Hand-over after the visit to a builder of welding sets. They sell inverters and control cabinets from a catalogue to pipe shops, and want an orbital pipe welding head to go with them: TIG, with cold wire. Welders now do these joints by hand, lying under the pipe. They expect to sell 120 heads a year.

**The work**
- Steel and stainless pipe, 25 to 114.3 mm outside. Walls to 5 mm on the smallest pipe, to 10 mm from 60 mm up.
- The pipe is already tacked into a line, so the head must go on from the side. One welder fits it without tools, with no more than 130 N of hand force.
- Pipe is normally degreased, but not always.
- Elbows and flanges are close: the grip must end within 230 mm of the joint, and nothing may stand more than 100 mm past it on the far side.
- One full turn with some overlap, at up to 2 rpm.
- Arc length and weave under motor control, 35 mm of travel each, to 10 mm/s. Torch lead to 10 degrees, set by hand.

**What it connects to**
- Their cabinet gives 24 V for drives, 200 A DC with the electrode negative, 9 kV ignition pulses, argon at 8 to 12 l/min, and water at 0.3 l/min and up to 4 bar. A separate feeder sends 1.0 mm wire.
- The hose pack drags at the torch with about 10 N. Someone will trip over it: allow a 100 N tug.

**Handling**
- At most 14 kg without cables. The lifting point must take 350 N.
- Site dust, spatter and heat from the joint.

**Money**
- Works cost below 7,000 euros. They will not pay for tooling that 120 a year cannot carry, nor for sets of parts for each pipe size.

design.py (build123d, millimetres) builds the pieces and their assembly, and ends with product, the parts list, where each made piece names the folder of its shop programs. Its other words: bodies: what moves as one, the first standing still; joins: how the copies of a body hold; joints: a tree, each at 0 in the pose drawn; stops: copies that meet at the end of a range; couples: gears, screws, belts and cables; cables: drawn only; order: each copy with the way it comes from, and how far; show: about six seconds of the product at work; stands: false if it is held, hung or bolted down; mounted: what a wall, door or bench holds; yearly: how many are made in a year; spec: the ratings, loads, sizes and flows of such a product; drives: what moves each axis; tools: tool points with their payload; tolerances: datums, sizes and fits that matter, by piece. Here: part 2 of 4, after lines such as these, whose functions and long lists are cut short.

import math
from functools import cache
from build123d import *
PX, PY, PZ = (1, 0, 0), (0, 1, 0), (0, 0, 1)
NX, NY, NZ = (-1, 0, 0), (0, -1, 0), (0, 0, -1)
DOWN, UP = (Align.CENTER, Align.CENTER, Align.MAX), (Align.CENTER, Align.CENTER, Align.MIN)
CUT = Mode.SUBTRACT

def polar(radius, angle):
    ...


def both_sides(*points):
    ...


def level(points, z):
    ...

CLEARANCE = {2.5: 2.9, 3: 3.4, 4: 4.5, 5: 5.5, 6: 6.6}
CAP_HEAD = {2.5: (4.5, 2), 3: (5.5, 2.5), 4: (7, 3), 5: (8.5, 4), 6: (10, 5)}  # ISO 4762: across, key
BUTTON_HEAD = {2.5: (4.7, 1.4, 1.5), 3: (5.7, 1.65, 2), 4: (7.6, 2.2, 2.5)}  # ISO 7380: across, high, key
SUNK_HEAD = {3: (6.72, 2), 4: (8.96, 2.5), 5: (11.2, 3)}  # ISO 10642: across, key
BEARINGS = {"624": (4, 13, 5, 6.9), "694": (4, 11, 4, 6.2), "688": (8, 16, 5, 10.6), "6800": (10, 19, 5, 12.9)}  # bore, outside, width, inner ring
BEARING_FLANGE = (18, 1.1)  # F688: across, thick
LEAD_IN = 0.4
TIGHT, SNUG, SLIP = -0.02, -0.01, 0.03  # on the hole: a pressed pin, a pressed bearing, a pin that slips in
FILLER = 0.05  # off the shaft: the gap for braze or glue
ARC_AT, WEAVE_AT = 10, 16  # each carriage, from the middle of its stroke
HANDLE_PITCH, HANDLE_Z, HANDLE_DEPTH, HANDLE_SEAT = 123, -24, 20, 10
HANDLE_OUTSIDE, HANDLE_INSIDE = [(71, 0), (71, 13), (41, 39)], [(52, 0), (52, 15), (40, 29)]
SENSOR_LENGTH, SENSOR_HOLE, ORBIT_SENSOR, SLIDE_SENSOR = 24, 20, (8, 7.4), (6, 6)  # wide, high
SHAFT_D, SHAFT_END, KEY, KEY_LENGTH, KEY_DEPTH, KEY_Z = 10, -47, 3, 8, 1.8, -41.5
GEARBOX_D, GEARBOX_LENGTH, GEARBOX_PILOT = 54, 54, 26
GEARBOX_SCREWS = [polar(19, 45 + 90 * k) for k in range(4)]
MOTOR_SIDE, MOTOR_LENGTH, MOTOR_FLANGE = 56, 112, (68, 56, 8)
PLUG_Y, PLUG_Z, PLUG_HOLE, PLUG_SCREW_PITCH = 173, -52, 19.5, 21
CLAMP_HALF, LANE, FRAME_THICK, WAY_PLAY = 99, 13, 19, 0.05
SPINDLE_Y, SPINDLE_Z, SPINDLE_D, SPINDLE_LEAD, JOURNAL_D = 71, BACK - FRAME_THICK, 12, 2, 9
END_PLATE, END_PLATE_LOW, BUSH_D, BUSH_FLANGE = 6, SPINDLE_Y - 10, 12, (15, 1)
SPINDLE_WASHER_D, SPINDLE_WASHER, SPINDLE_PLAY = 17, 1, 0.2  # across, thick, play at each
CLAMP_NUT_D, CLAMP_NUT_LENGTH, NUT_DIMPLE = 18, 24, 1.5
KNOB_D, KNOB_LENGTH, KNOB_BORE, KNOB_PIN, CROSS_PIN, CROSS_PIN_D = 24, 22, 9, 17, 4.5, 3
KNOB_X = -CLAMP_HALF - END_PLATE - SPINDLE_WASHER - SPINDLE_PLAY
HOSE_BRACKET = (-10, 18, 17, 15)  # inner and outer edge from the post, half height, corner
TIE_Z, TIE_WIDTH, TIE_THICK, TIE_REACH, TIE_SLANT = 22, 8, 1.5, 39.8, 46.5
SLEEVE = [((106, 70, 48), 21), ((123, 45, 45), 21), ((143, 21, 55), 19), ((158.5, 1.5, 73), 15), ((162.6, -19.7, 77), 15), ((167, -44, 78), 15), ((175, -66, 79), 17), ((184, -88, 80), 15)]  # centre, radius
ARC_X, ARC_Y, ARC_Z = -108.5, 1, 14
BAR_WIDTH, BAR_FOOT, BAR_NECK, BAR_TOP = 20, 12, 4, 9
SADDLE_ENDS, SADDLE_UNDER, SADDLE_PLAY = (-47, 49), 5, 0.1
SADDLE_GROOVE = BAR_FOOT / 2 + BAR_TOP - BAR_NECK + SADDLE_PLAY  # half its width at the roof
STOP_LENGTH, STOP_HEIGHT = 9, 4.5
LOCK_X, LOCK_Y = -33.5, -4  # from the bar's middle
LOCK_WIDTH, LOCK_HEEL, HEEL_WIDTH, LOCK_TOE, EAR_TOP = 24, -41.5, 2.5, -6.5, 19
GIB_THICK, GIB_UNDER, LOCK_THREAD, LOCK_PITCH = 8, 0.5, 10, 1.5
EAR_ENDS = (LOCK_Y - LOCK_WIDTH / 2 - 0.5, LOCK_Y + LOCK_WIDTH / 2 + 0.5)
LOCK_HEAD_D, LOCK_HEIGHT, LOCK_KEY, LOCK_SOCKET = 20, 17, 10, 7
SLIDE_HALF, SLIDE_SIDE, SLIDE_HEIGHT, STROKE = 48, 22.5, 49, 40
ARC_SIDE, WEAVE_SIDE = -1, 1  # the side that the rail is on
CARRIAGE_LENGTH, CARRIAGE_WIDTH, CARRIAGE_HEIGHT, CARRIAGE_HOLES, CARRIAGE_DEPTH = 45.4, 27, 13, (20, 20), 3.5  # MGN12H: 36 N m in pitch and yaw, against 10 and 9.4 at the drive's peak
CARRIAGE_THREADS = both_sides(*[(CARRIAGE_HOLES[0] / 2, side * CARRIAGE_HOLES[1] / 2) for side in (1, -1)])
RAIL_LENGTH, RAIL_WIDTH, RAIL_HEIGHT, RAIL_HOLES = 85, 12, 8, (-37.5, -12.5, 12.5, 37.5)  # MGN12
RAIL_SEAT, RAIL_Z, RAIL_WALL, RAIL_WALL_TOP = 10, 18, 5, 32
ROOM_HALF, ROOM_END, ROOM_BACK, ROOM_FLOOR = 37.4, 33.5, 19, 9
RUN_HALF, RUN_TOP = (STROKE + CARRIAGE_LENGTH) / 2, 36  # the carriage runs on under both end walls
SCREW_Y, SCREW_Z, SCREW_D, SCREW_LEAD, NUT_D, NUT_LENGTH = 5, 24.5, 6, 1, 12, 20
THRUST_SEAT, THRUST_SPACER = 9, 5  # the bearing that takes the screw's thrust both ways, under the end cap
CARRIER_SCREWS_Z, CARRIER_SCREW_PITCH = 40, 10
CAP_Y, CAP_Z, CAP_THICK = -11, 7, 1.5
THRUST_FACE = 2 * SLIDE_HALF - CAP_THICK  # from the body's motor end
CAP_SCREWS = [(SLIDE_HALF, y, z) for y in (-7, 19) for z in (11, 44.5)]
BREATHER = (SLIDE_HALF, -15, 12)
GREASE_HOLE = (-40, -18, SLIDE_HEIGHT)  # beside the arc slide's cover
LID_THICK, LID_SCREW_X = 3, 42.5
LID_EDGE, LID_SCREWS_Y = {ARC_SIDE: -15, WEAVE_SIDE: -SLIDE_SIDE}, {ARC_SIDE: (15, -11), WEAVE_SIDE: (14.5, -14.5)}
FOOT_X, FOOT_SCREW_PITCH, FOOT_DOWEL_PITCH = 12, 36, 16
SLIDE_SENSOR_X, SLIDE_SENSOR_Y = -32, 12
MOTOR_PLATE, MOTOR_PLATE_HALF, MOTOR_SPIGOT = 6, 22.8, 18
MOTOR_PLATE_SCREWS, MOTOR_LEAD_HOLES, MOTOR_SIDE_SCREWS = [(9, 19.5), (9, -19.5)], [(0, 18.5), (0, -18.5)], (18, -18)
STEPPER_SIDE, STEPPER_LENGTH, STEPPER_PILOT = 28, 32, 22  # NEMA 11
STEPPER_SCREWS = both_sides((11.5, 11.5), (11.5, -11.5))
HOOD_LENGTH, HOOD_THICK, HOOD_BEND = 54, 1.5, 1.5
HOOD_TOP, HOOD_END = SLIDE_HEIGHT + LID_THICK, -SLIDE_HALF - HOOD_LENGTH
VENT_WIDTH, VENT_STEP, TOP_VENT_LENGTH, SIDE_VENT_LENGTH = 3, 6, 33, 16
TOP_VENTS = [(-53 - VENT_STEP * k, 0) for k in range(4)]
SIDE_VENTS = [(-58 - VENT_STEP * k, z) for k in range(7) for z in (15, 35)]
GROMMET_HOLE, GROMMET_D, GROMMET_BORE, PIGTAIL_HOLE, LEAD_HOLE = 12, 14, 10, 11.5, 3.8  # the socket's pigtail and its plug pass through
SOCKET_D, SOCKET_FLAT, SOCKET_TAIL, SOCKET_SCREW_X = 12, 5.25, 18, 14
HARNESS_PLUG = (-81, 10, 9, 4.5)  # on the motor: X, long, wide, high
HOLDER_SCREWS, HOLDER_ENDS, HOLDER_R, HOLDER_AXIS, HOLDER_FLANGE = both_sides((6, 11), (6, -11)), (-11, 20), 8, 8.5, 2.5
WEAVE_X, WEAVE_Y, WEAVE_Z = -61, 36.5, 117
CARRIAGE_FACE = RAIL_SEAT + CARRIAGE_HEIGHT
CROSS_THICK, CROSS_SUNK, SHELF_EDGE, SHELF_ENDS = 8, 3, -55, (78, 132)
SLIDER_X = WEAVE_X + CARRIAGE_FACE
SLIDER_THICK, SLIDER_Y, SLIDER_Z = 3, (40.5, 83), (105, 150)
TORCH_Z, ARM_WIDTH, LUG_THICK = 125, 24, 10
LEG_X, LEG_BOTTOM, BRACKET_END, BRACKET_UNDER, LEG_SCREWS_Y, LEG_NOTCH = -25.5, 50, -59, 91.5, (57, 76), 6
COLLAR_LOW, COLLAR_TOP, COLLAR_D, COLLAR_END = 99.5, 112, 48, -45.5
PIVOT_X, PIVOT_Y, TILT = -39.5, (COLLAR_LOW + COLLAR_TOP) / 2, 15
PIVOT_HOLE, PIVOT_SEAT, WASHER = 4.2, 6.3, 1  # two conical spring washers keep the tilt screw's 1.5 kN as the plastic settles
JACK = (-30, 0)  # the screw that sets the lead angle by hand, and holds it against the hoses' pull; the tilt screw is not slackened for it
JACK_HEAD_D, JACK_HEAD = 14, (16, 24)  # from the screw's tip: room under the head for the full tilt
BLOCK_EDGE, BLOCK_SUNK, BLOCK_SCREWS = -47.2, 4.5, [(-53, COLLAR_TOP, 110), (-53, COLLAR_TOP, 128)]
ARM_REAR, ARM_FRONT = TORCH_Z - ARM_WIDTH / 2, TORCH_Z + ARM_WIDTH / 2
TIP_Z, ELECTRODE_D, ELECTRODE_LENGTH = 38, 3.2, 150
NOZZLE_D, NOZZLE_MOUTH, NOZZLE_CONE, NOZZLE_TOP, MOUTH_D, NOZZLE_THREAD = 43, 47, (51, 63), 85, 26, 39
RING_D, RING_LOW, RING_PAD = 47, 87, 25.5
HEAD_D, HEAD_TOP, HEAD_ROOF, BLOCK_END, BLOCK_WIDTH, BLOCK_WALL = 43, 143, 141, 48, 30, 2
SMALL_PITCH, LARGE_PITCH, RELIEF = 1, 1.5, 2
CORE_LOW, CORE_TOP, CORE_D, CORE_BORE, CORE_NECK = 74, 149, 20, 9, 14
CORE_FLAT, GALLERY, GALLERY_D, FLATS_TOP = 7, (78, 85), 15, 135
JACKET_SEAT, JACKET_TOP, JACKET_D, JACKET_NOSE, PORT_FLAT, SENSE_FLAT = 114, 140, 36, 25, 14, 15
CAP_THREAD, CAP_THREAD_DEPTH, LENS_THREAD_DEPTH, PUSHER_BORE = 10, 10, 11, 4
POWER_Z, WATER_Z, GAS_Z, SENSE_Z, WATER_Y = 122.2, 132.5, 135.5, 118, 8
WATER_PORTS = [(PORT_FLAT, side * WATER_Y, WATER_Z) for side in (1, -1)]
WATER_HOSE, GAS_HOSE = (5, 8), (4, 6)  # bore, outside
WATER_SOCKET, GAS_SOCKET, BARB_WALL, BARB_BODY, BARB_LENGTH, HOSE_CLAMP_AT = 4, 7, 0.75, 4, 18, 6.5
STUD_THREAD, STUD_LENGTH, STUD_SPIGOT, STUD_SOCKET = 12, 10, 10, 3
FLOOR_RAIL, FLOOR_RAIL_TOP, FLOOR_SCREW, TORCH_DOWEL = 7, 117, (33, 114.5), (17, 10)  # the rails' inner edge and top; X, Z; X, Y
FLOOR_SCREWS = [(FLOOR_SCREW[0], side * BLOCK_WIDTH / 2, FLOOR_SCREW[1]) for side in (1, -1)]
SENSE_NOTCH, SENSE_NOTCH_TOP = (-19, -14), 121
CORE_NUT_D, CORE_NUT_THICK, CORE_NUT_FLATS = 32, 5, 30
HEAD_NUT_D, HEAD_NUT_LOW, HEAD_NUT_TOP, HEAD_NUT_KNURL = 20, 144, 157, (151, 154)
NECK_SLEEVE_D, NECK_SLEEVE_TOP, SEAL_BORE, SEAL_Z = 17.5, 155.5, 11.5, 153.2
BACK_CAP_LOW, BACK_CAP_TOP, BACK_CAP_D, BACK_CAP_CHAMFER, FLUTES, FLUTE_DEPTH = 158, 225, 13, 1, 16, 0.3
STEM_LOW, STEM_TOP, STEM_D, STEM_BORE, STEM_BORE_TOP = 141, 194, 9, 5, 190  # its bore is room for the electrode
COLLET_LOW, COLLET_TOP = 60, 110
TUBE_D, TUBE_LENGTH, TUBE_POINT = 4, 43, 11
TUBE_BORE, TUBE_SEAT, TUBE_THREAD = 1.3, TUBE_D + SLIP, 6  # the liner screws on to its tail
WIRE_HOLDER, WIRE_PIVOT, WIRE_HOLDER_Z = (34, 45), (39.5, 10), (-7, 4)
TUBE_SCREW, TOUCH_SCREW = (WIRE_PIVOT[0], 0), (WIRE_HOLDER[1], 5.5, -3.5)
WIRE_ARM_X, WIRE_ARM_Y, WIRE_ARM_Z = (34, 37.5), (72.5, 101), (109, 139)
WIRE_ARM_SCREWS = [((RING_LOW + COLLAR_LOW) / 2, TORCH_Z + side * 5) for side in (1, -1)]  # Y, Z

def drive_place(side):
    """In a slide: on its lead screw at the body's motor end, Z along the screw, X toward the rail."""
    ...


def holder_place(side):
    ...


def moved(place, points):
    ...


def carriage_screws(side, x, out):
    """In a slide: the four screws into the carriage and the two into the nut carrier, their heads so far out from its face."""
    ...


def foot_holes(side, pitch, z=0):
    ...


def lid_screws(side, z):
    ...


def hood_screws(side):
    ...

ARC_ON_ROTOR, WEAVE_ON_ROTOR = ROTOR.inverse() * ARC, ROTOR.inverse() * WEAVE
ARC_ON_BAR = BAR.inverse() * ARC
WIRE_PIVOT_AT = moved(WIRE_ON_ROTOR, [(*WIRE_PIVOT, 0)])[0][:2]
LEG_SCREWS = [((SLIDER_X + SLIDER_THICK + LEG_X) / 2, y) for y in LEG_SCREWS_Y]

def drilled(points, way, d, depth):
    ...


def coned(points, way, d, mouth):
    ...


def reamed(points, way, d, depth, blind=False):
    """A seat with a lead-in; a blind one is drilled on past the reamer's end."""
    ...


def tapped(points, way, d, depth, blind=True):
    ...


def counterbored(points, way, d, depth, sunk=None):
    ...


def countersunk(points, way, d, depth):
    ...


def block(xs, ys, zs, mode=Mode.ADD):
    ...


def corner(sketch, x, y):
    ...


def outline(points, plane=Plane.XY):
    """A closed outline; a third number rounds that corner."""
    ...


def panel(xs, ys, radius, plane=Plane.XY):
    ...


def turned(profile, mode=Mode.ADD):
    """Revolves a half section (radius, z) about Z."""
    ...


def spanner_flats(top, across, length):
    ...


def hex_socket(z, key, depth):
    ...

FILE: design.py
def make_coarse_stop():
    with BuildPart() as stop:
        extrude(panel((-BAR_WIDTH / 2, BAR_WIDTH / 2), (-STOP_LENGTH / 2, STOP_LENGTH / 2), 0.5), amount=STOP_HEIGHT)
        counterbored([(0, 0, STOP_HEIGHT)], PZ, 3, STOP_HEIGHT, sunk=3)
    return stop.part


def make_saddle():
    (low, high), (near, far), depth = SADDLE_ENDS, EAR_ENDS, BAR_TOP - SADDLE_UNDER
    shape = [(LOCK_HEEL, near, 3), (-SLIDE_SIDE, near, 4.5), (-SLIDE_SIDE, low, 2), (SLIDE_SIDE, low, 2), (SLIDE_SIDE, high, 2), (-SLIDE_SIDE, high, 2), (-SLIDE_SIDE, far, 4.5), (LOCK_HEEL, far, 3)]
    groove = [(SADDLE_GROOVE - depth, SADDLE_UNDER), (SADDLE_GROOVE, BAR_TOP), (-SADDLE_GROOVE, BAR_TOP), (depth - SADDLE_GROOVE, SADDLE_UNDER)]
    with BuildPart() as saddle:  # its greased dovetail guides it on both sides of the lock gib
        extrude(outline(shape, Plane.XY.offset(SADDLE_UNDER)), amount=EAR_TOP - SADDLE_UNDER)
        block((-SLIDE_SIDE - 0.5, SLIDE_SIDE), SADDLE_ENDS, (ARC_Z, EAR_TOP), CUT)
        extrude(outline(groove, Plane.XZ), amount=2 * high, both=True, mode=CUT)
        block((LOCK_HEEL, 0), (near - 5, far + 5), (0, GIB_UNDER + GIB_THICK), CUT)
        block((LOCK_HEEL + HEEL_WIDTH, 0), (near - 5, far + 5), (0, BAR_TOP), CUT)  # the lock gib bears on its heel only
        countersunk(moved(ARC_ON_BAR, foot_holes(ARC_SIDE, FOOT_SCREW_PITCH, BAR_TOP - ARC_Z)), NZ, 5, 6)
        reamed(moved(ARC_ON_BAR, foot_holes(ARC_SIDE, FOOT_DOWEL_PITCH)), PZ, 4 + SLIP, 6)
        drilled([(LOCK_X, LOCK_Y, EAR_TOP)], PZ, LOCK_THREAD + 0.2, EAR_TOP)
    return saddle.part


def make_lock_gib():
    toe = BAR_NECK - BAR_FOOT / 2 - LOCK_TOE - GIB_UNDER
    with BuildPart() as gib:  # its toe wedges the saddle down on the dovetail, with 2 kN at 20 N m on the screw
        extrude(panel((LOCK_HEEL, LOCK_TOE), (-LOCK_WIDTH / 2, LOCK_WIDTH / 2), 1), amount=GIB_THICK)
        extrude(outline([(LOCK_TOE, toe), (LOCK_TOE, GIB_THICK), (LOCK_TOE + toe - GIB_THICK, GIB_THICK)], Plane.XZ), amount=LOCK_WIDTH, both=True, mode=CUT)
        drilled([(LOCK_X, 0, GIB_THICK)], PZ, LOCK_THREAD, GIB_THICK)
    return gib.part


def make_lock_screw():
    r, shank, tip = LOCK_HEAD_D / 2, LOCK_THREAD / 2, GIB_UNDER - EAR_TOP
    with BuildPart() as screw:
        turned([(0, tip), (shank - 0.8, tip), (shank, tip + 0.8), (shank, 0), (7.5, 0), (7.5, 3.5), (r, 6), (r, LOCK_HEIGHT - 1), (r - 1, LOCK_HEIGHT), (0, LOCK_HEIGHT)])
        hex_socket(LOCK_HEIGHT, LOCK_KEY, LOCK_SOCKET)
        drilled([(0, 0, LOCK_HEIGHT)], PZ, LOCK_KEY, LOCK_SOCKET + 2)
    return screw.part


# ================================================================ slide units
def slide_body(side):
    drive, axis = drive_place(side), (-side * SCREW_Y, SCREW_Z)
    with BuildPart() as body:
        extrude(panel((-SLIDE_SIDE, SLIDE_SIDE), (0, SLIDE_HEIGHT), 1, Plane.YZ), amount=SLIDE_HALF, both=True)
        run = [(RUN_HALF, 0), (RUN_HALF, RUN_TOP, 4.5), (ROOM_HALF, RUN_TOP), (ROOM_HALF, SLIDE_HEIGHT)]
        extrude(outline(run + [(-x, *rest) for x, *rest in run[::-1]], Plane.XZ.offset(-side * RAIL_SEAT)), amount=SLIDE_SIDE, dir=(0, side, 0), mode=CUT)
        room = panel((-ROOM_HALF, ROOM_END), sorted((-side * ROOM_BACK, side * (RAIL_SEAT - RAIL_WALL))), 5.5, Plane.XY.offset(ROOM_FLOOR))
        extrude(room, amount=SLIDE_HEIGHT, mode=CUT)
        reach = (STROKE + NUT_LENGTH) / 2 + 1.5
        block((-reach, reach), (0, side * SLIDE_SIDE), (RAIL_WALL_TOP, SLIDE_HEIGHT), CUT)
        rebate = panel((CAP_Y, 2 * SLIDE_SIDE), (CAP_Z, 2 * SLIDE_HEIGHT), 3.5, Plane.YZ.offset(SLIDE_HALF))
        extrude(rebate, amount=-CAP_THICK, mode=CUT)
        reamed([(SLIDE_HALF - CAP_THICK, *axis)], PX, 11 + SNUG, THRUST_SEAT)  # bearing 694
        drilled([(SLIDE_HALF, *axis)], PX, 9, SLIDE_HALF - ROOM_END + 6)
        tapped([(x - CAP_THICK, y, z) for x, y, z in CAP_SCREWS], PX, 3, 4.5)
        drilled([BREATHER], PX, 3.5, SLIDE_HALF - ROOM_END + 6)
        reamed([(-SLIDE_HALF, *axis)], NX, MOTOR_SPIGOT, 14)
        tapped(moved(drive, level(MOTOR_PLATE_SCREWS, 0)), NX, 3, 7)
        drilled([(-SLIDE_HALF, axis[0], SCREW_Z + MOTOR_LEAD_HOLES[0][1])], NX, LEAD_HOLE, 12)
        tapped([(x, side * RAIL_SEAT, RAIL_Z) for x in RAIL_HOLES], (0, side, 0), 3, RAIL_WALL + 0.3)
        tapped(lid_screws(side, SLIDE_HEIGHT), PZ, 2.5, 6)
        tapped(foot_holes(side, FOOT_SCREW_PITCH), NZ, 5, ROOM_FLOOR, blind=False)
        reamed(foot_holes(side, FOOT_DOWEL_PITCH), NZ, 4 + TIGHT, ROOM_FLOOR)
        tapped([(SLIDE_SENSOR_X + SENSOR_HOLE, -side * SLIDE_SENSOR_Y, 0)], NZ, 2.5, ROOM_FLOOR, blind=False)
        if side == ARC_SIDE:
            tapped([GREASE_HOLE], PZ, 2.5, SLIDE_HEIGHT - RAIL_Z, blind=False)
    return body.part


def make_arc_slide_body():
    return slide_body(ARC_SIDE)


def make_weave_slide_body():
    return slide_body(WEAVE_SIDE)


def slide_cover(side):
    with BuildPart() as cover:
        extrude(panel((-SLIDE_HALF, SLIDE_HALF), (LID_EDGE[side], SLIDE_SIDE), 2), amount=LID_THICK)
        drilled(lid_screws(side, LID_THICK), PZ, CLEARANCE[2.5], LID_THICK)
    return cover.part


def make_arc_slide_cover():
    return slide_cover(ARC_SIDE)


def make_weave_slide_cover():
    return slide_cover(WEAVE_SIDE)


def make_end_cap():
    with BuildPart() as cap:  # drawn in the slide's Y and Z
        extrude(outline([(CAP_Y + 0.2, CAP_Z + 0.2, 3.5), (SLIDE_SIDE, CAP_Z + 0.2), (SLIDE_SIDE, SLIDE_HEIGHT, 1), (CAP_Y + 0.2, SLIDE_HEIGHT)]), amount=CAP_THICK)
        drilled([(y, z, CAP_THICK) for _, y, z in CAP_SCREWS], PZ, CLEARANCE[3], CAP_THICK)
    return cap.part


def make_motor_plate():
    half, spigot = SLIDE_SIDE - HOOD_THICK, MOTOR_SPIGOT / 2 - 0.02
    with BuildPart() as plate:
        extrude(panel((SCREW_Y - half, SCREW_Y + half), (-MOTOR_PLATE_HALF, MOTOR_PLATE_HALF), 1), amount=-MOTOR_PLATE)
        Cylinder(spigot, 2, align=UP)
        drilled([(0, 0, 2)], PZ, NUT_D + 1, 10)
        reamed([(0, 0, -MOTOR_PLATE)], NZ, STEPPER_PILOT + 0.05, 2.2)
        counterbored(level(STEPPER_SCREWS, 0), PZ, 2.5, MOTOR_PLATE)
        drilled(level(MOTOR_PLATE_SCREWS, 0), PZ, CLEARANCE[3], MOTOR_PLATE)
        drilled(level(MOTOR_LEAD_HOLES, 0), PZ, LEAD_HOLE, MOTOR_PLATE)
        for side in (1, -1):
            tapped([(SCREW_Y + side * half, y, -MOTOR_PLATE / 2) for y in MOTOR_SIDE_SCREWS], (side, 0, 0), 2.5, 5.5)
    return plate.part


def make_nut_carrier():
    face, y = SCREW_Y + CARRIAGE_FACE, CARRIER_SCREWS_Z - SCREW_Z
    with BuildPart() as carrier:  # it passes 0.5 over the home sensor
        extrude(outline([(-9, -9, 2), (9, -9, 2), (9, y - 6, 3.5), (face, y - 6), (face, y + 6), (-9, y + 6, 2)]), amount=NUT_LENGTH / 2, both=True)
        reamed([(0, 0, NUT_LENGTH / 2)], PZ, NUT_D, NUT_LENGTH)
        coned([(0, 0, -NUT_LENGTH / 2)], NZ, NUT_D, NUT_D + 2 * LEAD_IN)
        tapped([(face, y, side * CARRIER_SCREW_PITCH / 2) for side in (1, -1)], PX, 3, 8)
        tapped([(0, y + 6, 0)], PY, 4, y + 6, blind=False)
        drilled([(0, y + 6, 0)], PY, CLEARANCE[4], 8)
    return carrier.part


def motor_hood(side):
    t, outer = HOOD_THICK, HOOD_THICK + HOOD_BEND
    with BuildPart() as hood:
        across = [(-SLIDE_SIDE, 0), (-SLIDE_SIDE + t, 0), (-SLIDE_SIDE + t, HOOD_TOP - t, HOOD_BEND), (SLIDE_SIDE - t, HOOD_TOP - t, HOOD_BEND),
                  (SLIDE_SIDE - t, 0), (SLIDE_SIDE, 0), (SLIDE_SIDE, HOOD_TOP, outer), (-SLIDE_SIDE, HOOD_TOP, outer)]
        extrude(outline(across, Plane.YZ.offset(-SLIDE_HALF)), amount=HOOD_LENGTH - outer, dir=NX)
        along = [(HOOD_END + outer + 1, HOOD_TOP), (HOOD_END, HOOD_TOP, outer), (HOOD_END, 0, outer), (-SLIDE_HALF, 0), (-SLIDE_HALF, t),
                 (HOOD_END + t, t, HOOD_BEND), (HOOD_END + t, HOOD_TOP - t, HOOD_BEND), (HOOD_END + outer + 1, HOOD_TOP - t)]
        extrude(outline(along, Plane.XZ), amount=SLIDE_SIDE - outer, both=True)
        for y in (1, -1):
            block((HOOD_END, HOOD_END + outer), (y * SLIDE_SIDE, y * (SLIDE_SIDE - t)), (0, HOOD_TOP - outer - t))
        with BuildSketch(Plane.XY.offset(HOOD_TOP)):
            with Locations(*TOP_VENTS):
                SlotOverall(TOP_VENT_LENGTH, VENT_WIDTH, rotation=90)
        extrude(amount=-t, mode=CUT)
        with BuildSketch(Plane.XZ):
            with Locations(*SIDE_VENTS):
                SlotOverall(SIDE_VENT_LENGTH, VENT_WIDTH, rotation=90)
        extrude(amount=SLIDE_SIDE, both=True, mode=CUT)
        drilled(hood_screws(1), PY, CLEARANCE[2.5], 2 * SLIDE_SIDE)
        tapped(moved(holder_place(side), level(HOLDER_SCREWS, 0)), PZ, 2.5, t, blind=False)
        drilled(moved(holder_place(side), [(0, 0, 0)]), PZ, GROMMET_HOLE, t)
    return hood.part


def make_arc_motor_hood():
    return motor_hood(ARC_SIDE)


def make_weave_motor_hood():
    return motor_hood(WEAVE_SIDE)


def make_plug_holder():
    rear, front = HOLDER_ENDS
    with BuildPart() as holder:
        extrude(outline([(rear, -15, 2), (9, -15), (16, -HOLDER_R, 4.5), (front, -HOLDER_R), (front, HOLDER_R), (16, HOLDER_R, 4.5), (9, 15), (rear, 15, 2)]), amount=HOLDER_FLANGE)
        with BuildSketch(Plane.YZ.offset(rear)):
            Rectangle(2 * HOLDER_R, HOLDER_AXIS, align=(Align.CENTER, Align.MIN))
            with Locations((0, HOLDER_AXIS)):
                Circle(HOLDER_R)
        extrude(amount=front - rear)
        reamed([(front, 0, HOLDER_AXIS)], PX, SOCKET_D, front + 6)
        tapped([(SOCKET_SCREW_X, 0, 0)], NZ, 3, HOLDER_AXIS, blind=False)  # a set screw on the socket's flat
        drilled([(0, 0, 0)], NZ, GROMMET_D + 0.5, 1.2)
        drilled([(0, 0, 0)], NZ, PIGTAIL_HOLE, HOLDER_AXIS)
        drilled(level(HOLDER_SCREWS, HOLDER_FLANGE), PZ, CLEARANCE[2.5], HOLDER_FLANGE)
    return holder.part


def make_cross_bracket():
    face, low, rear = ARC_X + CARRIAGE_FACE, ARC_Y + ARC_AT - 17, ARC_Z + 3
    web = [(low, rear, 3), (WEAVE_Y - CROSS_THICK, rear, 3), (WEAVE_Y - CROSS_THICK, 60, 6), (WEAVE_Y, 72), (WEAVE_Y, SHELF_ENDS[1]), (WEAVE_Y - CROSS_THICK - 4, SHELF_ENDS[1], 3), (low, 80, 10)]
    with BuildPart() as bracket:
        extrude(outline(web, Plane.YZ.offset(face)), amount=CROSS_THICK, dir=PX)
        block((face, SHELF_EDGE), (WEAVE_Y - CROSS_THICK, WEAVE_Y), SHELF_ENDS)
        counterbored(moved(ARC_ON_ROTOR, sum(carriage_screws(ARC_SIDE, ARC_AT, CROSS_THICK), [])), PX, 3, CROSS_THICK, sunk=CROSS_SUNK)
        drilled(moved(WEAVE_ON_ROTOR, foot_holes(WEAVE_SIDE, FOOT_SCREW_PITCH)), PY, CLEARANCE[5], CROSS_THICK)
        reamed(moved(WEAVE_ON_ROTOR, foot_holes(WEAVE_SIDE, FOOT_DOWEL_PITCH)), PY, 4 + SLIP, CROSS_THICK)
    return bracket.part


# ================================================================ torch mounting
def make_torch_slider():
    with BuildPart() as slider:
        extrude(panel(SLIDER_Y, SLIDER_Z, 2, Plane.YZ.offset(SLIDER_X)), amount=LEG_X - SLIDER_X)
        block((SLIDER_X + SLIDER_THICK, LEG_X), SLIDER_Y, (ARM_REAR, SLIDER_Z[1]), CUT)
        block((SLIDER_X + SLIDER_THICK, LEG_X), (SLIDER_Y[0], LEG_BOTTOM), SLIDER_Z, CUT)  # clears the pipe when the electrode is in the root of a groove
        countersunk(moved(WEAVE_ON_ROTOR, sum(carriage_screws(WEAVE_SIDE, WEAVE_AT, SLIDER_THICK), [])), PX, 3, SLIDER_THICK)
        tapped(level(LEG_SCREWS, SLIDER_Z[0]), NZ, 4, ARM_REAR - SLIDER_Z[0], blind=False)
    return slider.part


def make_torch_bracket():
    inner, rear = SLIDER_X + SLIDER_THICK, ARM_REAR - LUG_THICK
    shape = [(inner, LEG_BOTTOM), (LEG_X, LEG_BOTTOM), (LEG_X, COLLAR_LOW), (BRACKET_END, COLLAR_LOW), (BRACKET_END, BRACKET_UNDER), (inner, BRACKET_UNDER, 3.5)]
    with BuildPart() as bracket:
        extrude(outline(shape, Plane.XY.offset(rear)), amount=ARM_FRONT - rear)
        block((inner, LEG_X), (LEG_BOTTOM, SLIDER_Y[1] + 1), (rear, ARM_REAR), CUT)
        for y in LEG_SCREWS_Y:
            block((inner, LEG_X), (y - 4.2, y + 4.2), (ARM_FRONT - LEG_NOTCH, ARM_FRONT), CUT)
        drilled(level(LEG_SCREWS, ARM_FRONT - LEG_NOTCH), PZ, CLEARANCE[4], ARM_WIDTH - LEG_NOTCH)
        tapped([(x, COLLAR_LOW, z) for x, _, z in BLOCK_SCREWS], PY, 4, COLLAR_LOW - BRACKET_UNDER, blind=False)
    return bracket.part


def make_pivot_block():
    with BuildPart() as pivot:
        block((BRACKET_END, BLOCK_EDGE), (COLLAR_LOW, COLLAR_TOP), (ARM_REAR - LUG_THICK, ARM_FRONT))
        block((BLOCK_EDGE, -30), (COLLAR_LOW, COLLAR_TOP), (ARM_REAR - LUG_THICK, ARM_REAR))
        counterbored(BLOCK_SCREWS, PY, 4, COLLAR_TOP - COLLAR_LOW, sunk=BLOCK_SUNK)
        drilled([(PIVOT_X, PIVOT_Y, ARM_REAR)], PZ, PIVOT_HOLE, LUG_THICK)
    return pivot.part


def make_torch_collar():
    heel = PIVOT_X - (PIVOT_Y - COLLAR_LOW) * math.tan(math.radians(TILT / 2))
    with BuildPart() as collar:
        with BuildSketch(Plane.XY.offset(COLLAR_LOW)) as sketch:
            Circle(COLLAR_D / 2)
            Rectangle(-COLLAR_END, ARM_WIDTH, align=(Align.MAX, Align.CENTER))
            fillet([corner(sketch, -COLLAR_D / 2, side * ARM_WIDTH / 2) for side in (1, -1)], 6)
        extrude(amount=COLLAR_TOP - COLLAR_LOW)
        bevel = [(heel, COLLAR_LOW), (COLLAR_END, COLLAR_LOW + (heel - COLLAR_END) * math.tan(math.radians(TILT))), (COLLAR_END, COLLAR_LOW)]
        extrude(outline(bevel, Plane.XZ), amount=ARM_WIDTH, both=True, mode=CUT)  # the stop at full lead angle
        reamed([(0, 0, COLLAR_TOP)], PZ, JACKET_NOSE + 0.1, COLLAR_TOP - COLLAR_LOW)
        reamed(level([TORCH_DOWEL], COLLAR_TOP), PZ, 3 + TIGHT, COLLAR_TOP - COLLAR_LOW)  # the dowel clocks the head above and the guide ring below
        tapped(level([JACK], COLLAR_TOP), PZ, 4, COLLAR_TOP - COLLAR_LOW, blind=False)
        drilled([(PIVOT_X, -ARM_WIDTH / 2, PIVOT_Y)], NY, PIVOT_HOLE, ARM_WIDTH)
        drilled([(PIVOT_X, -ARM_WIDTH / 2, PIVOT_Y)], NY, 9.5, PIVOT_SEAT)
    return collar.part


def make_jack_screw():
    r, (low, top) = JACK_HEAD_D / 2, JACK_HEAD
    with BuildPart() as screw:  # its head is knurled
        turned([(0, 0), (1.5, 0), (2, 0.5), (2, low), (r - 0.5, low), (r, low + 0.5), (r, top - 0.5), (r - 0.5, top), (0, top)])
    return screw.part


def make_guide_ring():
    with BuildPart() as ring:
        with BuildSketch(Plane.XY.offset(RING_LOW)) as sketch:
            Circle(RING_D / 2)
            Rectangle(RING_PAD, 22, align=(Align.MIN, Align.CENTER))
            fillet([corner(sketch, RING_D / 2 - 3, side * 11) for side in (1, -1)], 4.5)
        extrude(amount=COLLAR_LOW - RING_LOW)
        reamed([(0, 0, COLLAR_LOW)], PZ, JACKET_NOSE + 0.1, COLLAR_LOW - RING_LOW)
        reamed(level([TORCH_DOWEL], COLLAR_LOW), PZ, 3.1, 4.5, blind=True)
        tapped([(RING_PAD, TORCH_Z - z, y) for y, z in WIRE_ARM_SCREWS], PX, 3, 8)
    return ring.part


# ================================================================ torch
def keyhole(d, width, end, radius, z):
    """The head's plan: a circle, and a tongue toward the hoses."""
    with BuildSketch(Plane.XY.offset(z)) as sketch:
        Circle(d / 2)
        Rectangle(end, width, align=(Align.MIN, Align.CENTER))
        fillet([corner(sketch, d / 2, side * width / 2) for side in (1, -1)], radius)
    return sketch.sketch


def make_torch_head():
    with BuildPart() as head:  # a hood that drops over the jacket and its fittings
        extrude(keyhole(HEAD_D, BLOCK_WIDTH, BLOCK_END, 6, COLLAR_TOP), amount=HEAD_TOP - COLLAR_TOP)
        extrude(keyhole(JACKET_D + 0.3, BLOCK_WIDTH - 2 * BLOCK_WALL, BLOCK_END, 5, COLLAR_TOP), amount=HEAD_ROOF - COLLAR_TOP, mode=CUT)
        extrude(panel(SENSE_NOTCH, (-2, HEAD_D), 2.2, Plane.XY.offset(COLLAR_TOP)), amount=SENSE_NOTCH_TOP - COLLAR_TOP, mode=CUT)  # the sense lead's way out
        drilled([(0, 0, HEAD_TOP)], PZ, NECK_SLEEVE_D + 0.25, HEAD_TOP - HEAD_ROOF)
        drilled(FLOOR_SCREWS[:1], PY, CLEARANCE[2.5], BLOCK_WIDTH)
    return head.part


def make_head_floor():
    half = BLOCK_WIDTH / 2 - BLOCK_WALL - 0.05
    with BuildPart() as floor:  # it shuts the head from below; its rails' ends clock the jacket by the ports' flat
        extrude(keyhole(JACKET_D, 2 * half, BLOCK_END, 5, COLLAR_TOP), amount=FLOOR_RAIL_TOP - COLLAR_TOP)
        block((-JACKET_D, PORT_FLAT + 0.05), (-JACKET_D, JACKET_D), (JACKET_SEAT, FLOOR_RAIL_TOP), CUT)
        block((0, BLOCK_END), (-FLOOR_RAIL, FLOOR_RAIL), (JACKET_SEAT, FLOOR_RAIL_TOP), CUT)
        drilled([(0, 0, JACKET_SEAT)], PZ, JACKET_NOSE + 0.25, JACKET_SEAT - COLLAR_TOP)
        drilled(level([TORCH_DOWEL], FLOOR_RAIL_TOP), PZ, 3.1, FLOOR_RAIL_TOP - COLLAR_TOP)
        for x, y, z in FLOOR_SCREWS:
            tapped([(x, math.copysign(half, y), z)], (0, y, 0), 2.5, half - FLOOR_RAIL, blind=False)
    return floor.part

def make_torch_core():
    body, neck, (low, high) = (CORE_D - FILLER) / 2, CORE_NECK / 2, GALLERY
    with BuildPart() as core:  # brazed in the jacket; argon runs down its bore
        turned([(0, CORE_LOW), (body - LEAD_IN, CORE_LOW), (body, CORE_LOW + LEAD_IN), (body, low), (GALLERY_D / 2, low), (GALLERY_D / 2, high), (body, high), (body, JACKET_TOP),
                (neck - 0.7, JACKET_TOP), (neck - 0.7, JACKET_TOP + RELIEF), (neck, JACKET_TOP + RELIEF), (neck, CORE_TOP - 0.7), (neck - 0.7, CORE_TOP), (0, CORE_TOP)])
        for side in (1, -1):
            block((-CORE_D, CORE_D), (side * CORE_FLAT, side * CORE_D), (low, FLATS_TOP), CUT)
        drilled([(0, 0, CORE_TOP)], PZ, CORE_BORE, CORE_TOP - CORE_LOW)
        drilled([(0, 0, CORE_TOP)], PZ, CAP_THREAD, CAP_THREAD_DEPTH)  # M10 x 1, for the cap's stem
        drilled([(0, 0, CORE_LOW)], NZ, CAP_THREAD, LENS_THREAD_DEPTH)  # M10 x 1, for the gas lens
        drilled([(PORT_FLAT, 0, GAS_Z)], PX, GAS_HOSE[0], PORT_FLAT)  # the gas barb's spigot pins it for brazing
    return core.part


def make_water_jacket():
    bore, nose, r = CORE_D / 2, JACKET_NOSE / 2, JACKET_D / 2
    with BuildPart() as jacket:
        turned([(bore, CORE_LOW), (nose - 0.9, CORE_LOW), (nose, CORE_LOW + 0.9), (nose, JACKET_SEAT), (r, JACKET_SEAT), (r, JACKET_TOP - 0.5), (r - 0.5, JACKET_TOP), (bore, JACKET_TOP)])
        for flat in (PORT_FLAT, -SENSE_FLAT):
            block((flat, 2 * flat), (-r, r), (JACKET_SEAT, JACKET_TOP), CUT)
        drilled(WATER_PORTS, PX, WATER_HOSE[0], WATER_SOCKET + 0.3)
        drilled(WATER_PORTS, PX, WATER_HOSE[0] - 2 * BARB_WALL, PORT_FLAT)
        drilled([(PORT_FLAT, 0, GAS_Z)], PX, GAS_HOSE[0], PORT_FLAT)
        drilled([(PORT_FLAT, 0, POWER_Z)], PX, STUD_SPIGOT, STUD_SOCKET)
        tapped([(-SENSE_FLAT, 0, SENSE_Z)], NX, 3, SENSE_FLAT, blind=False)
    return jacket.part


def hose_barb(hose, socket):
    bore, spigot, shank, body = hose[0] / 2 - BARB_WALL, (hose[0] - FILLER) / 2, hose[0] / 2 + 0.1, 0.6 * hose[0]
    with BuildPart() as barb:  # brazed in the jacket; the hose's clamp sits behind its ridge
        turned([(bore, -socket), (spigot, -socket), (spigot, 0), (body, 0), (body, BARB_BODY), (shank, BARB_BODY), (shank, BARB_LENGTH - 4), (body, BARB_LENGTH - 4),
                (body, BARB_LENGTH - 3), (spigot - 0.2, BARB_LENGTH), (bore, BARB_LENGTH)])
    return barb.part


def make_water_barb():
    return hose_barb(WATER_HOSE, WATER_SOCKET)


def make_gas_barb():
    return hose_barb(GAS_HOSE, GAS_SOCKET)


def make_power_stud():
    r, spigot = STUD_THREAD / 2, (STUD_SPIGOT - FILLER) / 2
    with BuildPart() as stud:  # brazed in the jacket; the cable's nipple bears on its face, 200 A on 90 mm2
        turned([(0, FILLER - STUD_SOCKET), (spigot, FILLER - STUD_SOCKET), (spigot, 0), (r, 0), (r, STUD_LENGTH - 0.6), (r - 0.6, STUD_LENGTH), (0, STUD_LENGTH)])
    return stud.part


def make_core_nut():
    with BuildPart() as nut:  # it clamps head floor, collar and guide ring under the jacket's shoulder
        Cylinder(CORE_NUT_D / 2, CORE_NUT_THICK, align=UP)
        drilled([(0, 0, 0)], NZ, JACKET_NOSE, CORE_NUT_THICK)
        spanner_flats(CORE_NUT_THICK, CORE_NUT_FLATS, CORE_NUT_THICK)
    return nut.part


def make_nozzle_insulator():
    r, bore, room, floor = NOZZLE_THREAD / 2, JACKET_NOSE / 2, CORE_NUT_D / 2 + 0.25, RING_LOW - CORE_NUT_THICK - 0.5
    with BuildPart() as insulator:  # it sits on the cooled nose, covers the core nut, and carries only the nozzle
        turned([(bore, CORE_LOW), (r - 1, CORE_LOW), (r, CORE_LOW + 1), (r, NOZZLE_TOP - 3), (r - 1.1, NOZZLE_TOP - 3), (r - 1.1, NOZZLE_TOP),
                (NOZZLE_D / 2 - 0.5, NOZZLE_TOP), (NOZZLE_D / 2 - 0.5, RING_LOW), (room, RING_LOW), (room, floor), (bore, floor)])
    return insulator.part


def make_gas_nozzle():
    r, mouth, thread, (low, high) = NOZZLE_D / 2, MOUTH_D / 2, NOZZLE_THREAD / 2, NOZZLE_CONE
    with BuildPart() as nozzle:
        turned([(mouth - 2, NOZZLE_MOUTH), (mouth - 0.5, NOZZLE_MOUTH), (mouth, NOZZLE_MOUTH + 0.5), (mouth, low), (r, high), (r, NOZZLE_TOP - 0.5), (r - 0.5, NOZZLE_TOP),
                (thread, NOZZLE_TOP), (thread, CORE_LOW - 1), (thread - 0.8, CORE_LOW - 1), (thread - 0.8, high), (mouth - 2, low + 1)])
    return nozzle.part


def make_neck_sleeve():
    r, flange, thread = (NECK_SLEEVE_D - FILLER) / 2, HEAD_NUT_D / 2 - 0.25, CORE_NECK / 2
    with BuildPart() as sleeve:  # it keeps the head nut off the live core
        turned([(thread, HEAD_ROOF), (r, HEAD_ROOF), (r, HEAD_TOP), (flange, HEAD_TOP), (flange, HEAD_NUT_LOW), (r, HEAD_NUT_LOW), (r, NECK_SLEEVE_TOP - 0.5), (r - 0.5, NECK_SLEEVE_TOP), (thread, NECK_SLEEVE_TOP),
                (SEAL_BORE / 2 + LEAD_IN, NECK_SLEEVE_TOP), (SEAL_BORE / 2, NECK_SLEEVE_TOP - LEAD_IN), (SEAL_BORE / 2, CORE_TOP + RELIEF),
                (thread - SMALL_PITCH / 2, CORE_TOP + RELIEF), (thread - SMALL_PITCH / 2, CORE_TOP + 0.4), (thread, CORE_TOP + 0.4)])
    return sleeve.part


def make_head_nut():
    r, bore, (low, high) = HEAD_NUT_D / 2, NECK_SLEEVE_D / 2, HEAD_NUT_KNURL
    with BuildPart() as nut:  # a shell with a knurled band, bonded on the neck sleeve
        turned([(bore, HEAD_NUT_LOW), (r - 0.4, HEAD_NUT_LOW), (r - 0.4, low - 0.5), (r, low), (r, high), (r - 0.4, NECK_SLEEVE_TOP), (r - 2, HEAD_NUT_TOP),
                (SEAL_BORE / 2 + 0.75, HEAD_NUT_TOP), (SEAL_BORE / 2 + 0.75, NECK_SLEEVE_TOP + 0.1), (bore, NECK_SLEEVE_TOP + 0.1)])
    return nut.part


def make_cap_stem():
    r, land, spigot = CAP_THREAD / 2, SEAL_BORE / 2 - 0.05, (STEM_D - FILLER) / 2
    with BuildPart() as stem:  # it keeps the back cap off the core and the electrode
        turned([(0, STEM_LOW), (r - 0.6, STEM_LOW), (r, STEM_LOW + 0.6), (r, CORE_TOP), (4.3, CORE_TOP), (4.3, CORE_TOP + RELIEF), (land, CORE_TOP + RELIEF),
                (land, SEAL_Z - 1), (4.5, SEAL_Z - 1), (4.5, SEAL_Z + 1), (land, SEAL_Z + 1), (land, BACK_CAP_LOW), (spigot, BACK_CAP_LOW), (spigot, STEM_TOP - 0.5), (spigot - 0.5, STEM_TOP), (0, STEM_TOP)])
        drilled([(0, 0, STEM_LOW)], NZ, STEM_BORE, STEM_BORE_TOP - STEM_LOW)
    return stem.part


def make_back_cap():
    r = BACK_CAP_D / 2
    with BuildPart() as cap:  # bonded on its stem
        with BuildSketch(Plane.XY.offset(BACK_CAP_LOW)):
            with BuildLine():
                for k in range(2 * FLUTES):
                    wave = [(-0.5, FLUTE_DEPTH / 2), (0, FLUTE_DEPTH * (k % 2)), (0.5, FLUTE_DEPTH / 2)]
                    ThreePointArc(*[polar(r - depth, 180 * (k + step) / FLUTES) for step, depth in wave])
            make_face()
        extrude(amount=BACK_CAP_TOP - BACK_CAP_LOW, dir=PZ)
        turned([(r - BACK_CAP_CHAMFER, BACK_CAP_TOP), (r + 1, BACK_CAP_TOP - BACK_CAP_CHAMFER - 1), (r + 1, BACK_CAP_TOP)], CUT)
        reamed([(0, 0, BACK_CAP_LOW)], NZ, STEM_D, STEM_TOP + 0.5 - BACK_CAP_LOW, blind=True)
    return cap.part


def make_collet_pusher():
    with BuildPart() as pusher:
        turned([(PUSHER_BORE / 2, COLLET_TOP), (3.2, COLLET_TOP), (3.2, STEM_LOW - 3), (4.2, STEM_LOW - 3), (4.2, STEM_LOW), (PUSHER_BORE / 2, STEM_LOW)])
    return pusher.part


# ================================================================ wire guide
def make_wire_arm():
    (waist, edge), (low, top), (rear, front) = WIRE_ARM_X, WIRE_ARM_Y, WIRE_ARM_Z
    shape = [(RING_PAD, WIRE_PIVOT_AT[1] - 5, 4), (edge, WIRE_PIVOT_AT[1] - 5, 4), (edge, low + 9), (waist, low + 15, 5), (waist, top), (RING_PAD, top)]
    with BuildPart() as arm:
        extrude(outline(shape, Plane.XY.offset(rear)), amount=front - rear)
        block((RING_PAD, edge), (0, low), (TORCH_Z + WIRE_HOLDER_Z[0], front), CUT)
        tapped([(*WIRE_PIVOT_AT, rear)], NZ, 4, TORCH_Z - rear, blind=False)
        counterbored([(waist, y, z) for y, z in WIRE_ARM_SCREWS], PX, 3, waist - RING_PAD)
    return arm.part


def make_tube_holder():
    (near, far), (rear, front) = WIRE_HOLDER, WIRE_HOLDER_Z
    with BuildPart() as holder:
        with BuildSketch(Plane.XY.offset(rear)):
            with Locations((near, -TUBE_D)):
                Rectangle(far - near, WIRE_PIVOT[1] + TUBE_D, align=Align.MIN)
            with Locations(WIRE_PIVOT):
                Circle((far - near) / 2)
        extrude(amount=front - rear)
        drilled([(*WIRE_PIVOT, front)], PZ, CLEARANCE[4], front - rear)
        reamed([(far, 0, 0)], PX, TUBE_SEAT, far - near)
        tapped([(*TUBE_SCREW, rear)], NZ, 3, -rear, blind=False)  # slackened, it lets the tube slide back or come out
        tapped([TOUCH_SCREW], PX, 3, 5.2)
    return holder.part


def make_wire_tube():
    r = TUBE_D / 2
    with BuildPart() as tube:  # a wear part, for wire of 1.0 mm
        turned([(TUBE_BORE / 2, 0), (1.1, 0), (r, TUBE_POINT), (r, TUBE_LENGTH - 0.5), (r - 0.5, TUBE_LENGTH), (TUBE_BORE / 2, TUBE_LENGTH)])
    return tube.part


# ================================================================ standard parts
def shank(d, length, top=0):
    return [(0, -length), (0.38 * d, -length), (d / 2, 0.12 * d - length), (d / 2, top)]


@cache
def make_cap_screw(d, length):
    head, key = CAP_HEAD[d]
    with BuildPart() as screw:
        turned([*shank(d, length), (head / 2, 0), (head / 2, 0.9 * d), (head / 2 - 0.1 * d, d), (0, d)])
        hex_socket(d, key, 0.55 * d)
    return screw.part


@cache
def make_button_screw(d, length):
    head, high, key = BUTTON_HEAD[d]
    with BuildPart() as screw:
        with BuildSketch(Plane.XZ):
            with BuildLine():
                Polyline((0.7 * key, high), (0, high), *shank(d, length), (head / 2, 0), (head / 2, 0.15 * high))
                RadiusArc((head / 2, 0.15 * high), (0.7 * key, high), -0.6 * head)
            make_face()
        revolve(axis=Axis.Z)
        hex_socket(high, key, 0.7 * high)
    return screw.part


@cache
def make_sunk_screw(d, length):
    head, key = SUNK_HEAD[d]
    with BuildPart() as screw:
        turned([*shank(d, length, (d - head) / 2), (head / 2, 0), (0, 0)])
        hex_socket(0, key, 0.4 * d)
    return screw.part


@cache
def make_set_screw(d, length):
    with BuildPart() as screw:
        turned([*shank(d, length), (0, 0)])
        hex_socket(0, d / 2, 0.45 * d)
    return screw.part


@cache
def make_lock_nut(d):
    across, high = {3: (5.5, 4), 4: (7, 5)}[d]
    with BuildPart() as nut:  # with a nylon insert
        with BuildSketch():
            RegularPolygon(across / 2, 6, major_radius=False)
            Circle(d / 2, mode=CUT)
        extrude(amount=0.8 * d)
        turned([(d / 2, 0.8 * d), (0.47 * across, 0.8 * d), (0.4 * across, high), (d / 2, high)])
    return nut.part


@cache
def make_dowel(d, length):
    with BuildPart() as pin:
        Cylinder(d / 2, length, align=UP)
        chamfer(pin.edges().filter_by(GeomType.CIRCLE), 0.1 * d)
    return pin.part


@cache
def make_sleeve(bore, outside, length):
    with BuildPart() as sleeve:
        Cylinder(outside / 2, length, align=UP)
        Cylinder(bore / 2, length, align=UP, mode=CUT)
    return sleeve.part


def make_inner_ring(name):
    bore, _, width, race = BEARINGS[name]
    return make_sleeve(bore, race, width)


def make_outer_ring(name):
    _, outside, width, race = BEARINGS[name]
    return make_sleeve(race + 0.1, outside, width)


@cache
def make_flanged(bore, outside, length, flange):
    across, thick = flange
    with BuildPart() as ring:  # its flange stands on z = 0
        turned([(bore / 2, 0), (across / 2, 0), (across / 2, thick), (outside / 2, thick), (outside / 2, length), (bore / 2, length)])
    return ring.part


def make_flanged_ring(name):
    _, outside, width, race = BEARINGS[name]
    return make_flanged(race + 0.1, outside, width, BEARING_FLANGE)


def make_bearing(name):
    return make_sleeve(*BEARINGS[name][:3])


@cache
def make_o_ring(bore, cord):
    with BuildPart() as ring:
        Torus((bore + cord) / 2, cord / 2)
    return ring.part


def make_key():
    with BuildPart() as key:
        with BuildSketch(Plane((SHAFT_D / 2 - KEY_DEPTH, 0, 0), x_dir=PZ, z_dir=PX)):
            SlotOverall(KEY_LENGTH, KEY)
        extrude(amount=KEY)
    return key.part


def make_handle():
    mirrored = lambda half, r: [(x, y, r) if y else (x, y) for x, y in half + [(-x, y) for x, y in half[::-1]]]
    with BuildPart() as handle:
        extrude(outline(mirrored(HANDLE_OUTSIDE, 3)), amount=HANDLE_DEPTH / 2, both=True)
        extrude(outline(mirrored(HANDLE_INSIDE, 6)), amount=HANDLE_DEPTH, both=True, mode=CUT)
        chamfer([e for e in handle.edges() if abs(e.center().Z) > HANDLE_DEPTH / 2 - 0.1 and e.center().Y > 0.1], 1.5)
        counterbored([(side * HANDLE_PITCH / 2, 40, 0) for side in (1, -1)], PY, 6, 40, sunk=40 - HANDLE_SEAT)
    return handle.part


def make_gearmotor():
    wide, high, thick = MOTOR_FLANGE
    rear = -GEARBOX_LENGTH - thick
    with BuildPart() as motor:
        Cylinder(GEARBOX_PILOT / 2 - 0.02, 2, align=UP)
        Cylinder(GEARBOX_D / 2, GEARBOX_LENGTH, align=DOWN)
        extrude(panel((-wide / 2, wide / 2), (-high / 2, high / 2), 4, Plane.XY.offset(rear)), amount=thick)
        with Locations(*level(both_sides((wide / 2 - 5.5, high / 2 - 5), (wide / 2 - 5.5, 5 - high / 2)), -GEARBOX_LENGTH)):
            Cylinder(3.5, 4, align=UP)
        with BuildSketch(Plane.XY.offset(rear)) as sketch:
            Rectangle(MOTOR_SIDE, MOTOR_SIDE)
            chamfer(sketch.vertices(), 7)
        extrude(amount=-MOTOR_LENGTH)
        drilled([(0, 0, 2)], PZ, SHAFT_D + 0.1, 30)
        tapped(level(GEARBOX_SCREWS, 0), PZ, 4, 9)
    return motor.part


def make_gearmotor_shaft():
    with BuildPart() as shaft:
        turned([(0, -27.9), (SHAFT_D / 2, -27.9), (SHAFT_D / 2, 17.5), (SHAFT_D / 2 - 0.5, 18), (0, 18)])
        block((0, SHAFT_D / 2 + 1.2), (-KEY / 2, KEY / 2), (3, 3 + KEY_LENGTH))
    return shaft.part


def make_gland():
    with BuildPart() as gland:
        turned([(0, -8), (6, -8), (6, 5.5), (8.4, 5.5), (8.4, 16), (6, 22), (0, 22)])
        with BuildSketch():
            RegularPolygon(7.5, 6, major_radius=False)
        extrude(amount=3.5)
        drilled([(0, 0, 22)], PZ, 6, 30)
    return gland.part


def make_control_socket():
    with BuildPart() as socket:
        extrude(panel((-14, 14), (-14, 14), 3), amount=2.5)
        turned([(0, -10), (9.5, -10), (9.5, 0), (11, 0), (11, 14), (9, 14), (9, 3), (0, 3)])
        drilled(level(both_sides(*[(PLUG_SCREW_PITCH / 2, side * PLUG_SCREW_PITCH / 2) for side in (1, -1)]), 2.5), PZ, CLEARANCE[3], 2.5)
    return socket.part


def make_control_plug():
    with BuildPart() as plug:
        turned([(0, 3), (8.9, 3), (8.9, 14), (11, 14), (11, 6), (13.5, 6), (14, 7), (14, 16), (13, 17), (11.5, 37), (10.5, 38), (10.5, 39), (11.5, 39), (11.5, 47), (8.5, 47), (8.5, 38), (0, 38)])
        for side in (1, -1):  # the saddle of the strain relief and its screws
            block((-4, 4), (side * 10, side * 15), (39.5, 46.5))
            with Locations(Location(Plane((0, side * 12.3, 43), z_dir=PX))):
                Cylinder(2.4, 12)
    return plug.part


def make_cable_boot():
    with BuildPart() as boot:
        with BuildLine() as path:
            Line((0, 0, 38), (0, 0, 48))
            bend = TangentArc((0, 0, 48), (-1.2, 0, 55), tangent=PZ)
            Line(bend @ 1, bend @ 1 + (bend % 1) * 21)
        with BuildSketch(Plane.XY.offset(38)):
            Circle(8.5)
            Circle(6.2, mode=CUT)
        sweep(path=path.line)
    return boot.part


@cache
def make_sensor(wide, high):
    with BuildPart() as sensor:
        block((0, SENSOR_HOLE - 4), (-wide / 2, wide / 2), (0, high))
        block((0, SENSOR_LENGTH), (-wide / 2, wide / 2), (0, high / 2))
        drilled([(SENSOR_HOLE, 0, high / 2)], PZ, CLEARANCE[2.5], high / 2)
    return sensor.part


def make_clamp_nut():
    with BuildPart() as nut:  # the set screw's tip stands in its dimple
        Cylinder(CLAMP_NUT_D / 2, CLAMP_NUT_LENGTH)
        Cylinder(SPINDLE_D / 2 + 0.05, CLAMP_NUT_LENGTH, mode=CUT)
        drilled([(CLAMP_NUT_D / 2, 0, 0)], PX, 4.1, NUT_DIMPLE)
    return nut.part


def make_clamp_spindle():
    r, journal, shoulder, end = SPINDLE_D / 2, JOURNAL_D / 2 - 0.02, CLAMP_HALF - SPINDLE_WASHER - SPINDLE_PLAY, KNOB_BORE - KNOB_X
    with BuildPart() as spindle:
        turned([(0, -CLAMP_HALF - END_PLATE), (journal, -CLAMP_HALF - END_PLATE), (journal, -shoulder), (r, -shoulder), (r, shoulder), (journal, shoulder), (journal, end), (0, end)])
        drilled([(0, r, CROSS_PIN - KNOB_X)], PY, CROSS_PIN_D + SLIP, SPINDLE_D)
    return spindle.part


@cache
def make_rail():
    half = RAIL_WIDTH / 2
    with BuildPart() as rail:
        block((-RAIL_LENGTH / 2, RAIL_LENGTH / 2), (-half, half), (0, RAIL_HEIGHT))
        for side in (1, -1):
            block((-RAIL_LENGTH, RAIL_LENGTH), (side * half, side * (half - 1)), (4.5, 6.5), CUT)
        drilled([(x, 0, RAIL_HEIGHT) for x in RAIL_HOLES], PZ, 3.5, RAIL_HEIGHT)
        drilled([(x, 0, RAIL_HEIGHT) for x in RAIL_HOLES], PZ, 6, 4.5)
    return rail.part


@cache
def make_carriage():
    ends, half = (-CARRIAGE_LENGTH / 2, CARRIAGE_LENGTH / 2), RAIL_WIDTH / 2 + 0.03
    with BuildPart() as carriage:
        block(ends, (-CARRIAGE_WIDTH / 2, CARRIAGE_WIDTH / 2), (3, CARRIAGE_HEIGHT))
        block(ends, (-half, half), (0, RAIL_HEIGHT + 0.3), CUT)
        for side in (1, -1):
            block(ends, (side * half, side * (half - 1)), (4.53, 6.47))
        drilled(level(CARRIAGE_THREADS, CARRIAGE_HEIGHT), PZ, 3, CARRIAGE_DEPTH)
    return carriage.part


@cache
def make_stepper():
    half = STEPPER_SIDE / 2
    with BuildPart() as motor:
        with BuildSketch() as sketch:
            Rectangle(STEPPER_SIDE, STEPPER_SIDE)
            chamfer(sketch.vertices(), 1.5)
        extrude(amount=-STEPPER_LENGTH)
        Cylinder(STEPPER_PILOT / 2, 2, align=UP)
        block((3 - half, half - 3), (3 - half, half - 3), (-STEPPER_LENGTH - 9, -STEPPER_LENGTH))  # encoder
        drilled([(0, 0, 2)], PZ, SCREW_D + 0.1, STEPPER_LENGTH)
        drilled(level(STEPPER_SCREWS, 0), PZ, 2.5, 3.5)
    return motor.part


@cache
def make_lead_screw():
    r, low, cap = SCREW_D / 2, 2.1 - MOTOR_PLATE - STEPPER_LENGTH, THRUST_FACE
    shoulder, thread = cap - THRUST_SEAT, cap - THRUST_SPACER - 1
    with BuildPart() as screw:  # a nut clamps the thrust bearing's inner ring on its shoulder
        turned([(0, low), (r, low), (r, shoulder), (1.995, shoulder), (1.995, thread), (1.5, thread), (1.5, cap - 0.8), (1.2, cap - 0.5), (0, cap - 0.5)])
    return screw.part


@cache
def make_harness_plug():
    _, long, wide, high = HARNESS_PLUG
    with BuildPart() as plug:
        Box(long, wide, high, align=UP)
        block((-long / 2, long / 2), (wide / 2, wide / 2 + 0.8), (1.5, 3))  # its key
    return plug.part


@cache
def make_grommet():
    r, neck, bore, low = GROMMET_D / 2, GROMMET_HOLE / 2, GROMMET_BORE / 2, -HOOD_THICK
    with BuildPart() as grommet:
        turned([(bore, low - 1), (r, low - 1), (r, low), (neck, low), (neck, 0), (r, 0), (r, 1), (bore, 1)])
    return grommet.part


@cache
def make_slide_socket():
    r = SOCKET_D / 2 - 0.03
    with BuildPart() as socket:
        turned([(0, -SOCKET_TAIL), (4.5, -SOCKET_TAIL), (4.5, -11), (r, -11), (r, 0), (7, 0), (7, 1.2), (4.5, 1.2), (4.5, -7), (0, -7)])
        block((SOCKET_FLAT, r), (-r, r), (-11, 0), CUT)
    return socket.part


@cache
def make_slide_plug():
    ribs = [p for k in range(5) for p in ((7, 4 + 2.4 * k), (7, 5.6 + 2.4 * k), (6.6, 5.6 + 2.4 * k), (6.6, 6.4 + 2.4 * k))]
    with BuildPart() as plug:
        turned([(0, -7), (4.45, -7), (4.45, 1.2), (6, 1.2), (6, 4), *ribs, (5, 16), (5, 18), (5.8, 18), (5.8, 30), (4.3, 30), (4.3, 26), (0, 26)])
        with Locations((0, 0, 10)):
            with PolarLocations(7, 8):
                Box(1.6, 1, 12, mode=CUT)
    return plug.part


def make_gas_lens():
    with BuildPart() as lens:
        turned([(1.7, 55), (9, 55), (9, CORE_LOW), (CAP_THREAD / 2, CORE_LOW), (CAP_THREAD / 2, CORE_LOW + 9), (3.8, CORE_LOW + 9), (3.8, COLLET_LOW + 2), (1.7, COLLET_LOW - 0.1)])
        turned([(3, 68), (7.5, 68), (7.5, 71), (3, 71)], CUT)
        drilled([(*polar(6, 60 * k), 55) for k in range(6)], NZ, 2.5, 14)
    return lens.part


def make_collet():
    bore = ELECTRODE_D / 2
    with BuildPart() as collet:
        turned([(bore - 0.02, COLLET_LOW), (1.8, COLLET_LOW), (2.35, COLLET_LOW + 0.55), (2.35, COLLET_TOP - 0.7), (3.1, COLLET_TOP - 0.7), (3.1, COLLET_TOP),
                (bore + 0.05, COLLET_TOP), (bore + 0.05, COLLET_LOW + 8), (bore - 0.02, COLLET_LOW + 8)])
        block((-0.25, 0.25), (-4, 4), (COLLET_LOW, COLLET_LOW + 22), CUT)
    return collet.part


def make_electrode():
    r = ELECTRODE_D / 2
    with BuildPart() as electrode:
        turned([(0, 0), (0.2, 0), (r, 5), (r, ELECTRODE_LENGTH), (0, ELECTRODE_LENGTH)])
    return electrode.part


def make_power_nipple():
    with BuildPart() as nipple:  # crimped on the 35 mm2 cable; its union nut is captive
        turned([(0, 0), (5.35, 0), (5.35, 2.5), (4.3, 2.5), (4.3, 5.5), (5.75, 5.5), (5.75, 20), (4.1, 20), (4.1, 7), (0, 7)])
    return nipple.part


def make_union_nut():
    with BuildPart() as nut:
        with BuildSketch(Plane.XY.offset(-7.5)):
            RegularPolygon(7, 6, major_radius=False)
        extrude(amount=12)
        turned([(0, -7.5), (STUD_THREAD / 2, -7.5), (STUD_THREAD / 2, 2.5), (4.4, 2.5), (4.4, 4.5), (0, 4.5)], CUT)
    return nut.part


@cache
def make_ear_clamp(hose):
    bore, band = hose[1] / 2 - 0.15, 0.5
    with BuildPart() as clamp:  # as closed
        Cylinder(bore + band, 6, align=UP)
        block((-1.5, 1.5), (0, bore + band + 1.8), (0, 6))
        Cylinder(bore, 6, align=UP, mode=CUT)
    return clamp.part


@cache
def make_ring_terminal():
    with BuildPart() as terminal:  # M3, its barrel insulated
        Cylinder(2.75, 0.8, align=UP)
        block((0, 4.5), (-1.25, 1.25), (0, 0.8))
        with Locations(Location(Plane((4, 0, 1.6), z_dir=PX))):
            Cylinder(1.5, 5, align=UP)
        drilled([(0, 0, 0.8)], PZ, 3.2, 0.8)
    return terminal.part


def make_cable_tie():
    inner, outer, half, radius = HOSE_BRACKET
    rise = half * math.tan(math.radians(TIE_SLANT))
    loop = lambda grow: panel((inner - grow, TIE_REACH + grow), (-half - grow, half + grow), radius + grow)
    with BuildPart() as tie:
        extrude(loop(TIE_THICK), amount=2 * half, both=True)
        extrude(loop(0), amount=2 * half, both=True, mode=CUT)
        Box(3 * TIE_REACH, 6 * half, TIE_WIDTH * math.cos(math.radians(TIE_SLANT)), rotation=(TIE_SLANT, 0, 0), mode=Mode.INTERSECT)
        block((outer - 14, outer - 3), (half + 0.5, half + 7), (rise - 4, rise + 7))
    return tie.part


def sleeve_stations(steps=1):
    """Planes across the sleeve (X outward, Y forward) and its radius there, so many from each of its points to the next."""
    path = Edge.make_spline([Vector(p) for p, _ in SLEEVE])
    marks = [(path.param_at_point(Vector(p)), r) for p, r in SLEEVE]
    spots = [(a + (b - a) * k / steps, r + (s - r) * k / steps) for (a, r), (b, s) in zip(marks, marks[1:]) for k in range(steps)] + marks[-1:]
    return [(Plane(path @ u, x_dir=Vector(PZ).cross(path % u), z_dir=path % u), r) for u, r in spots]
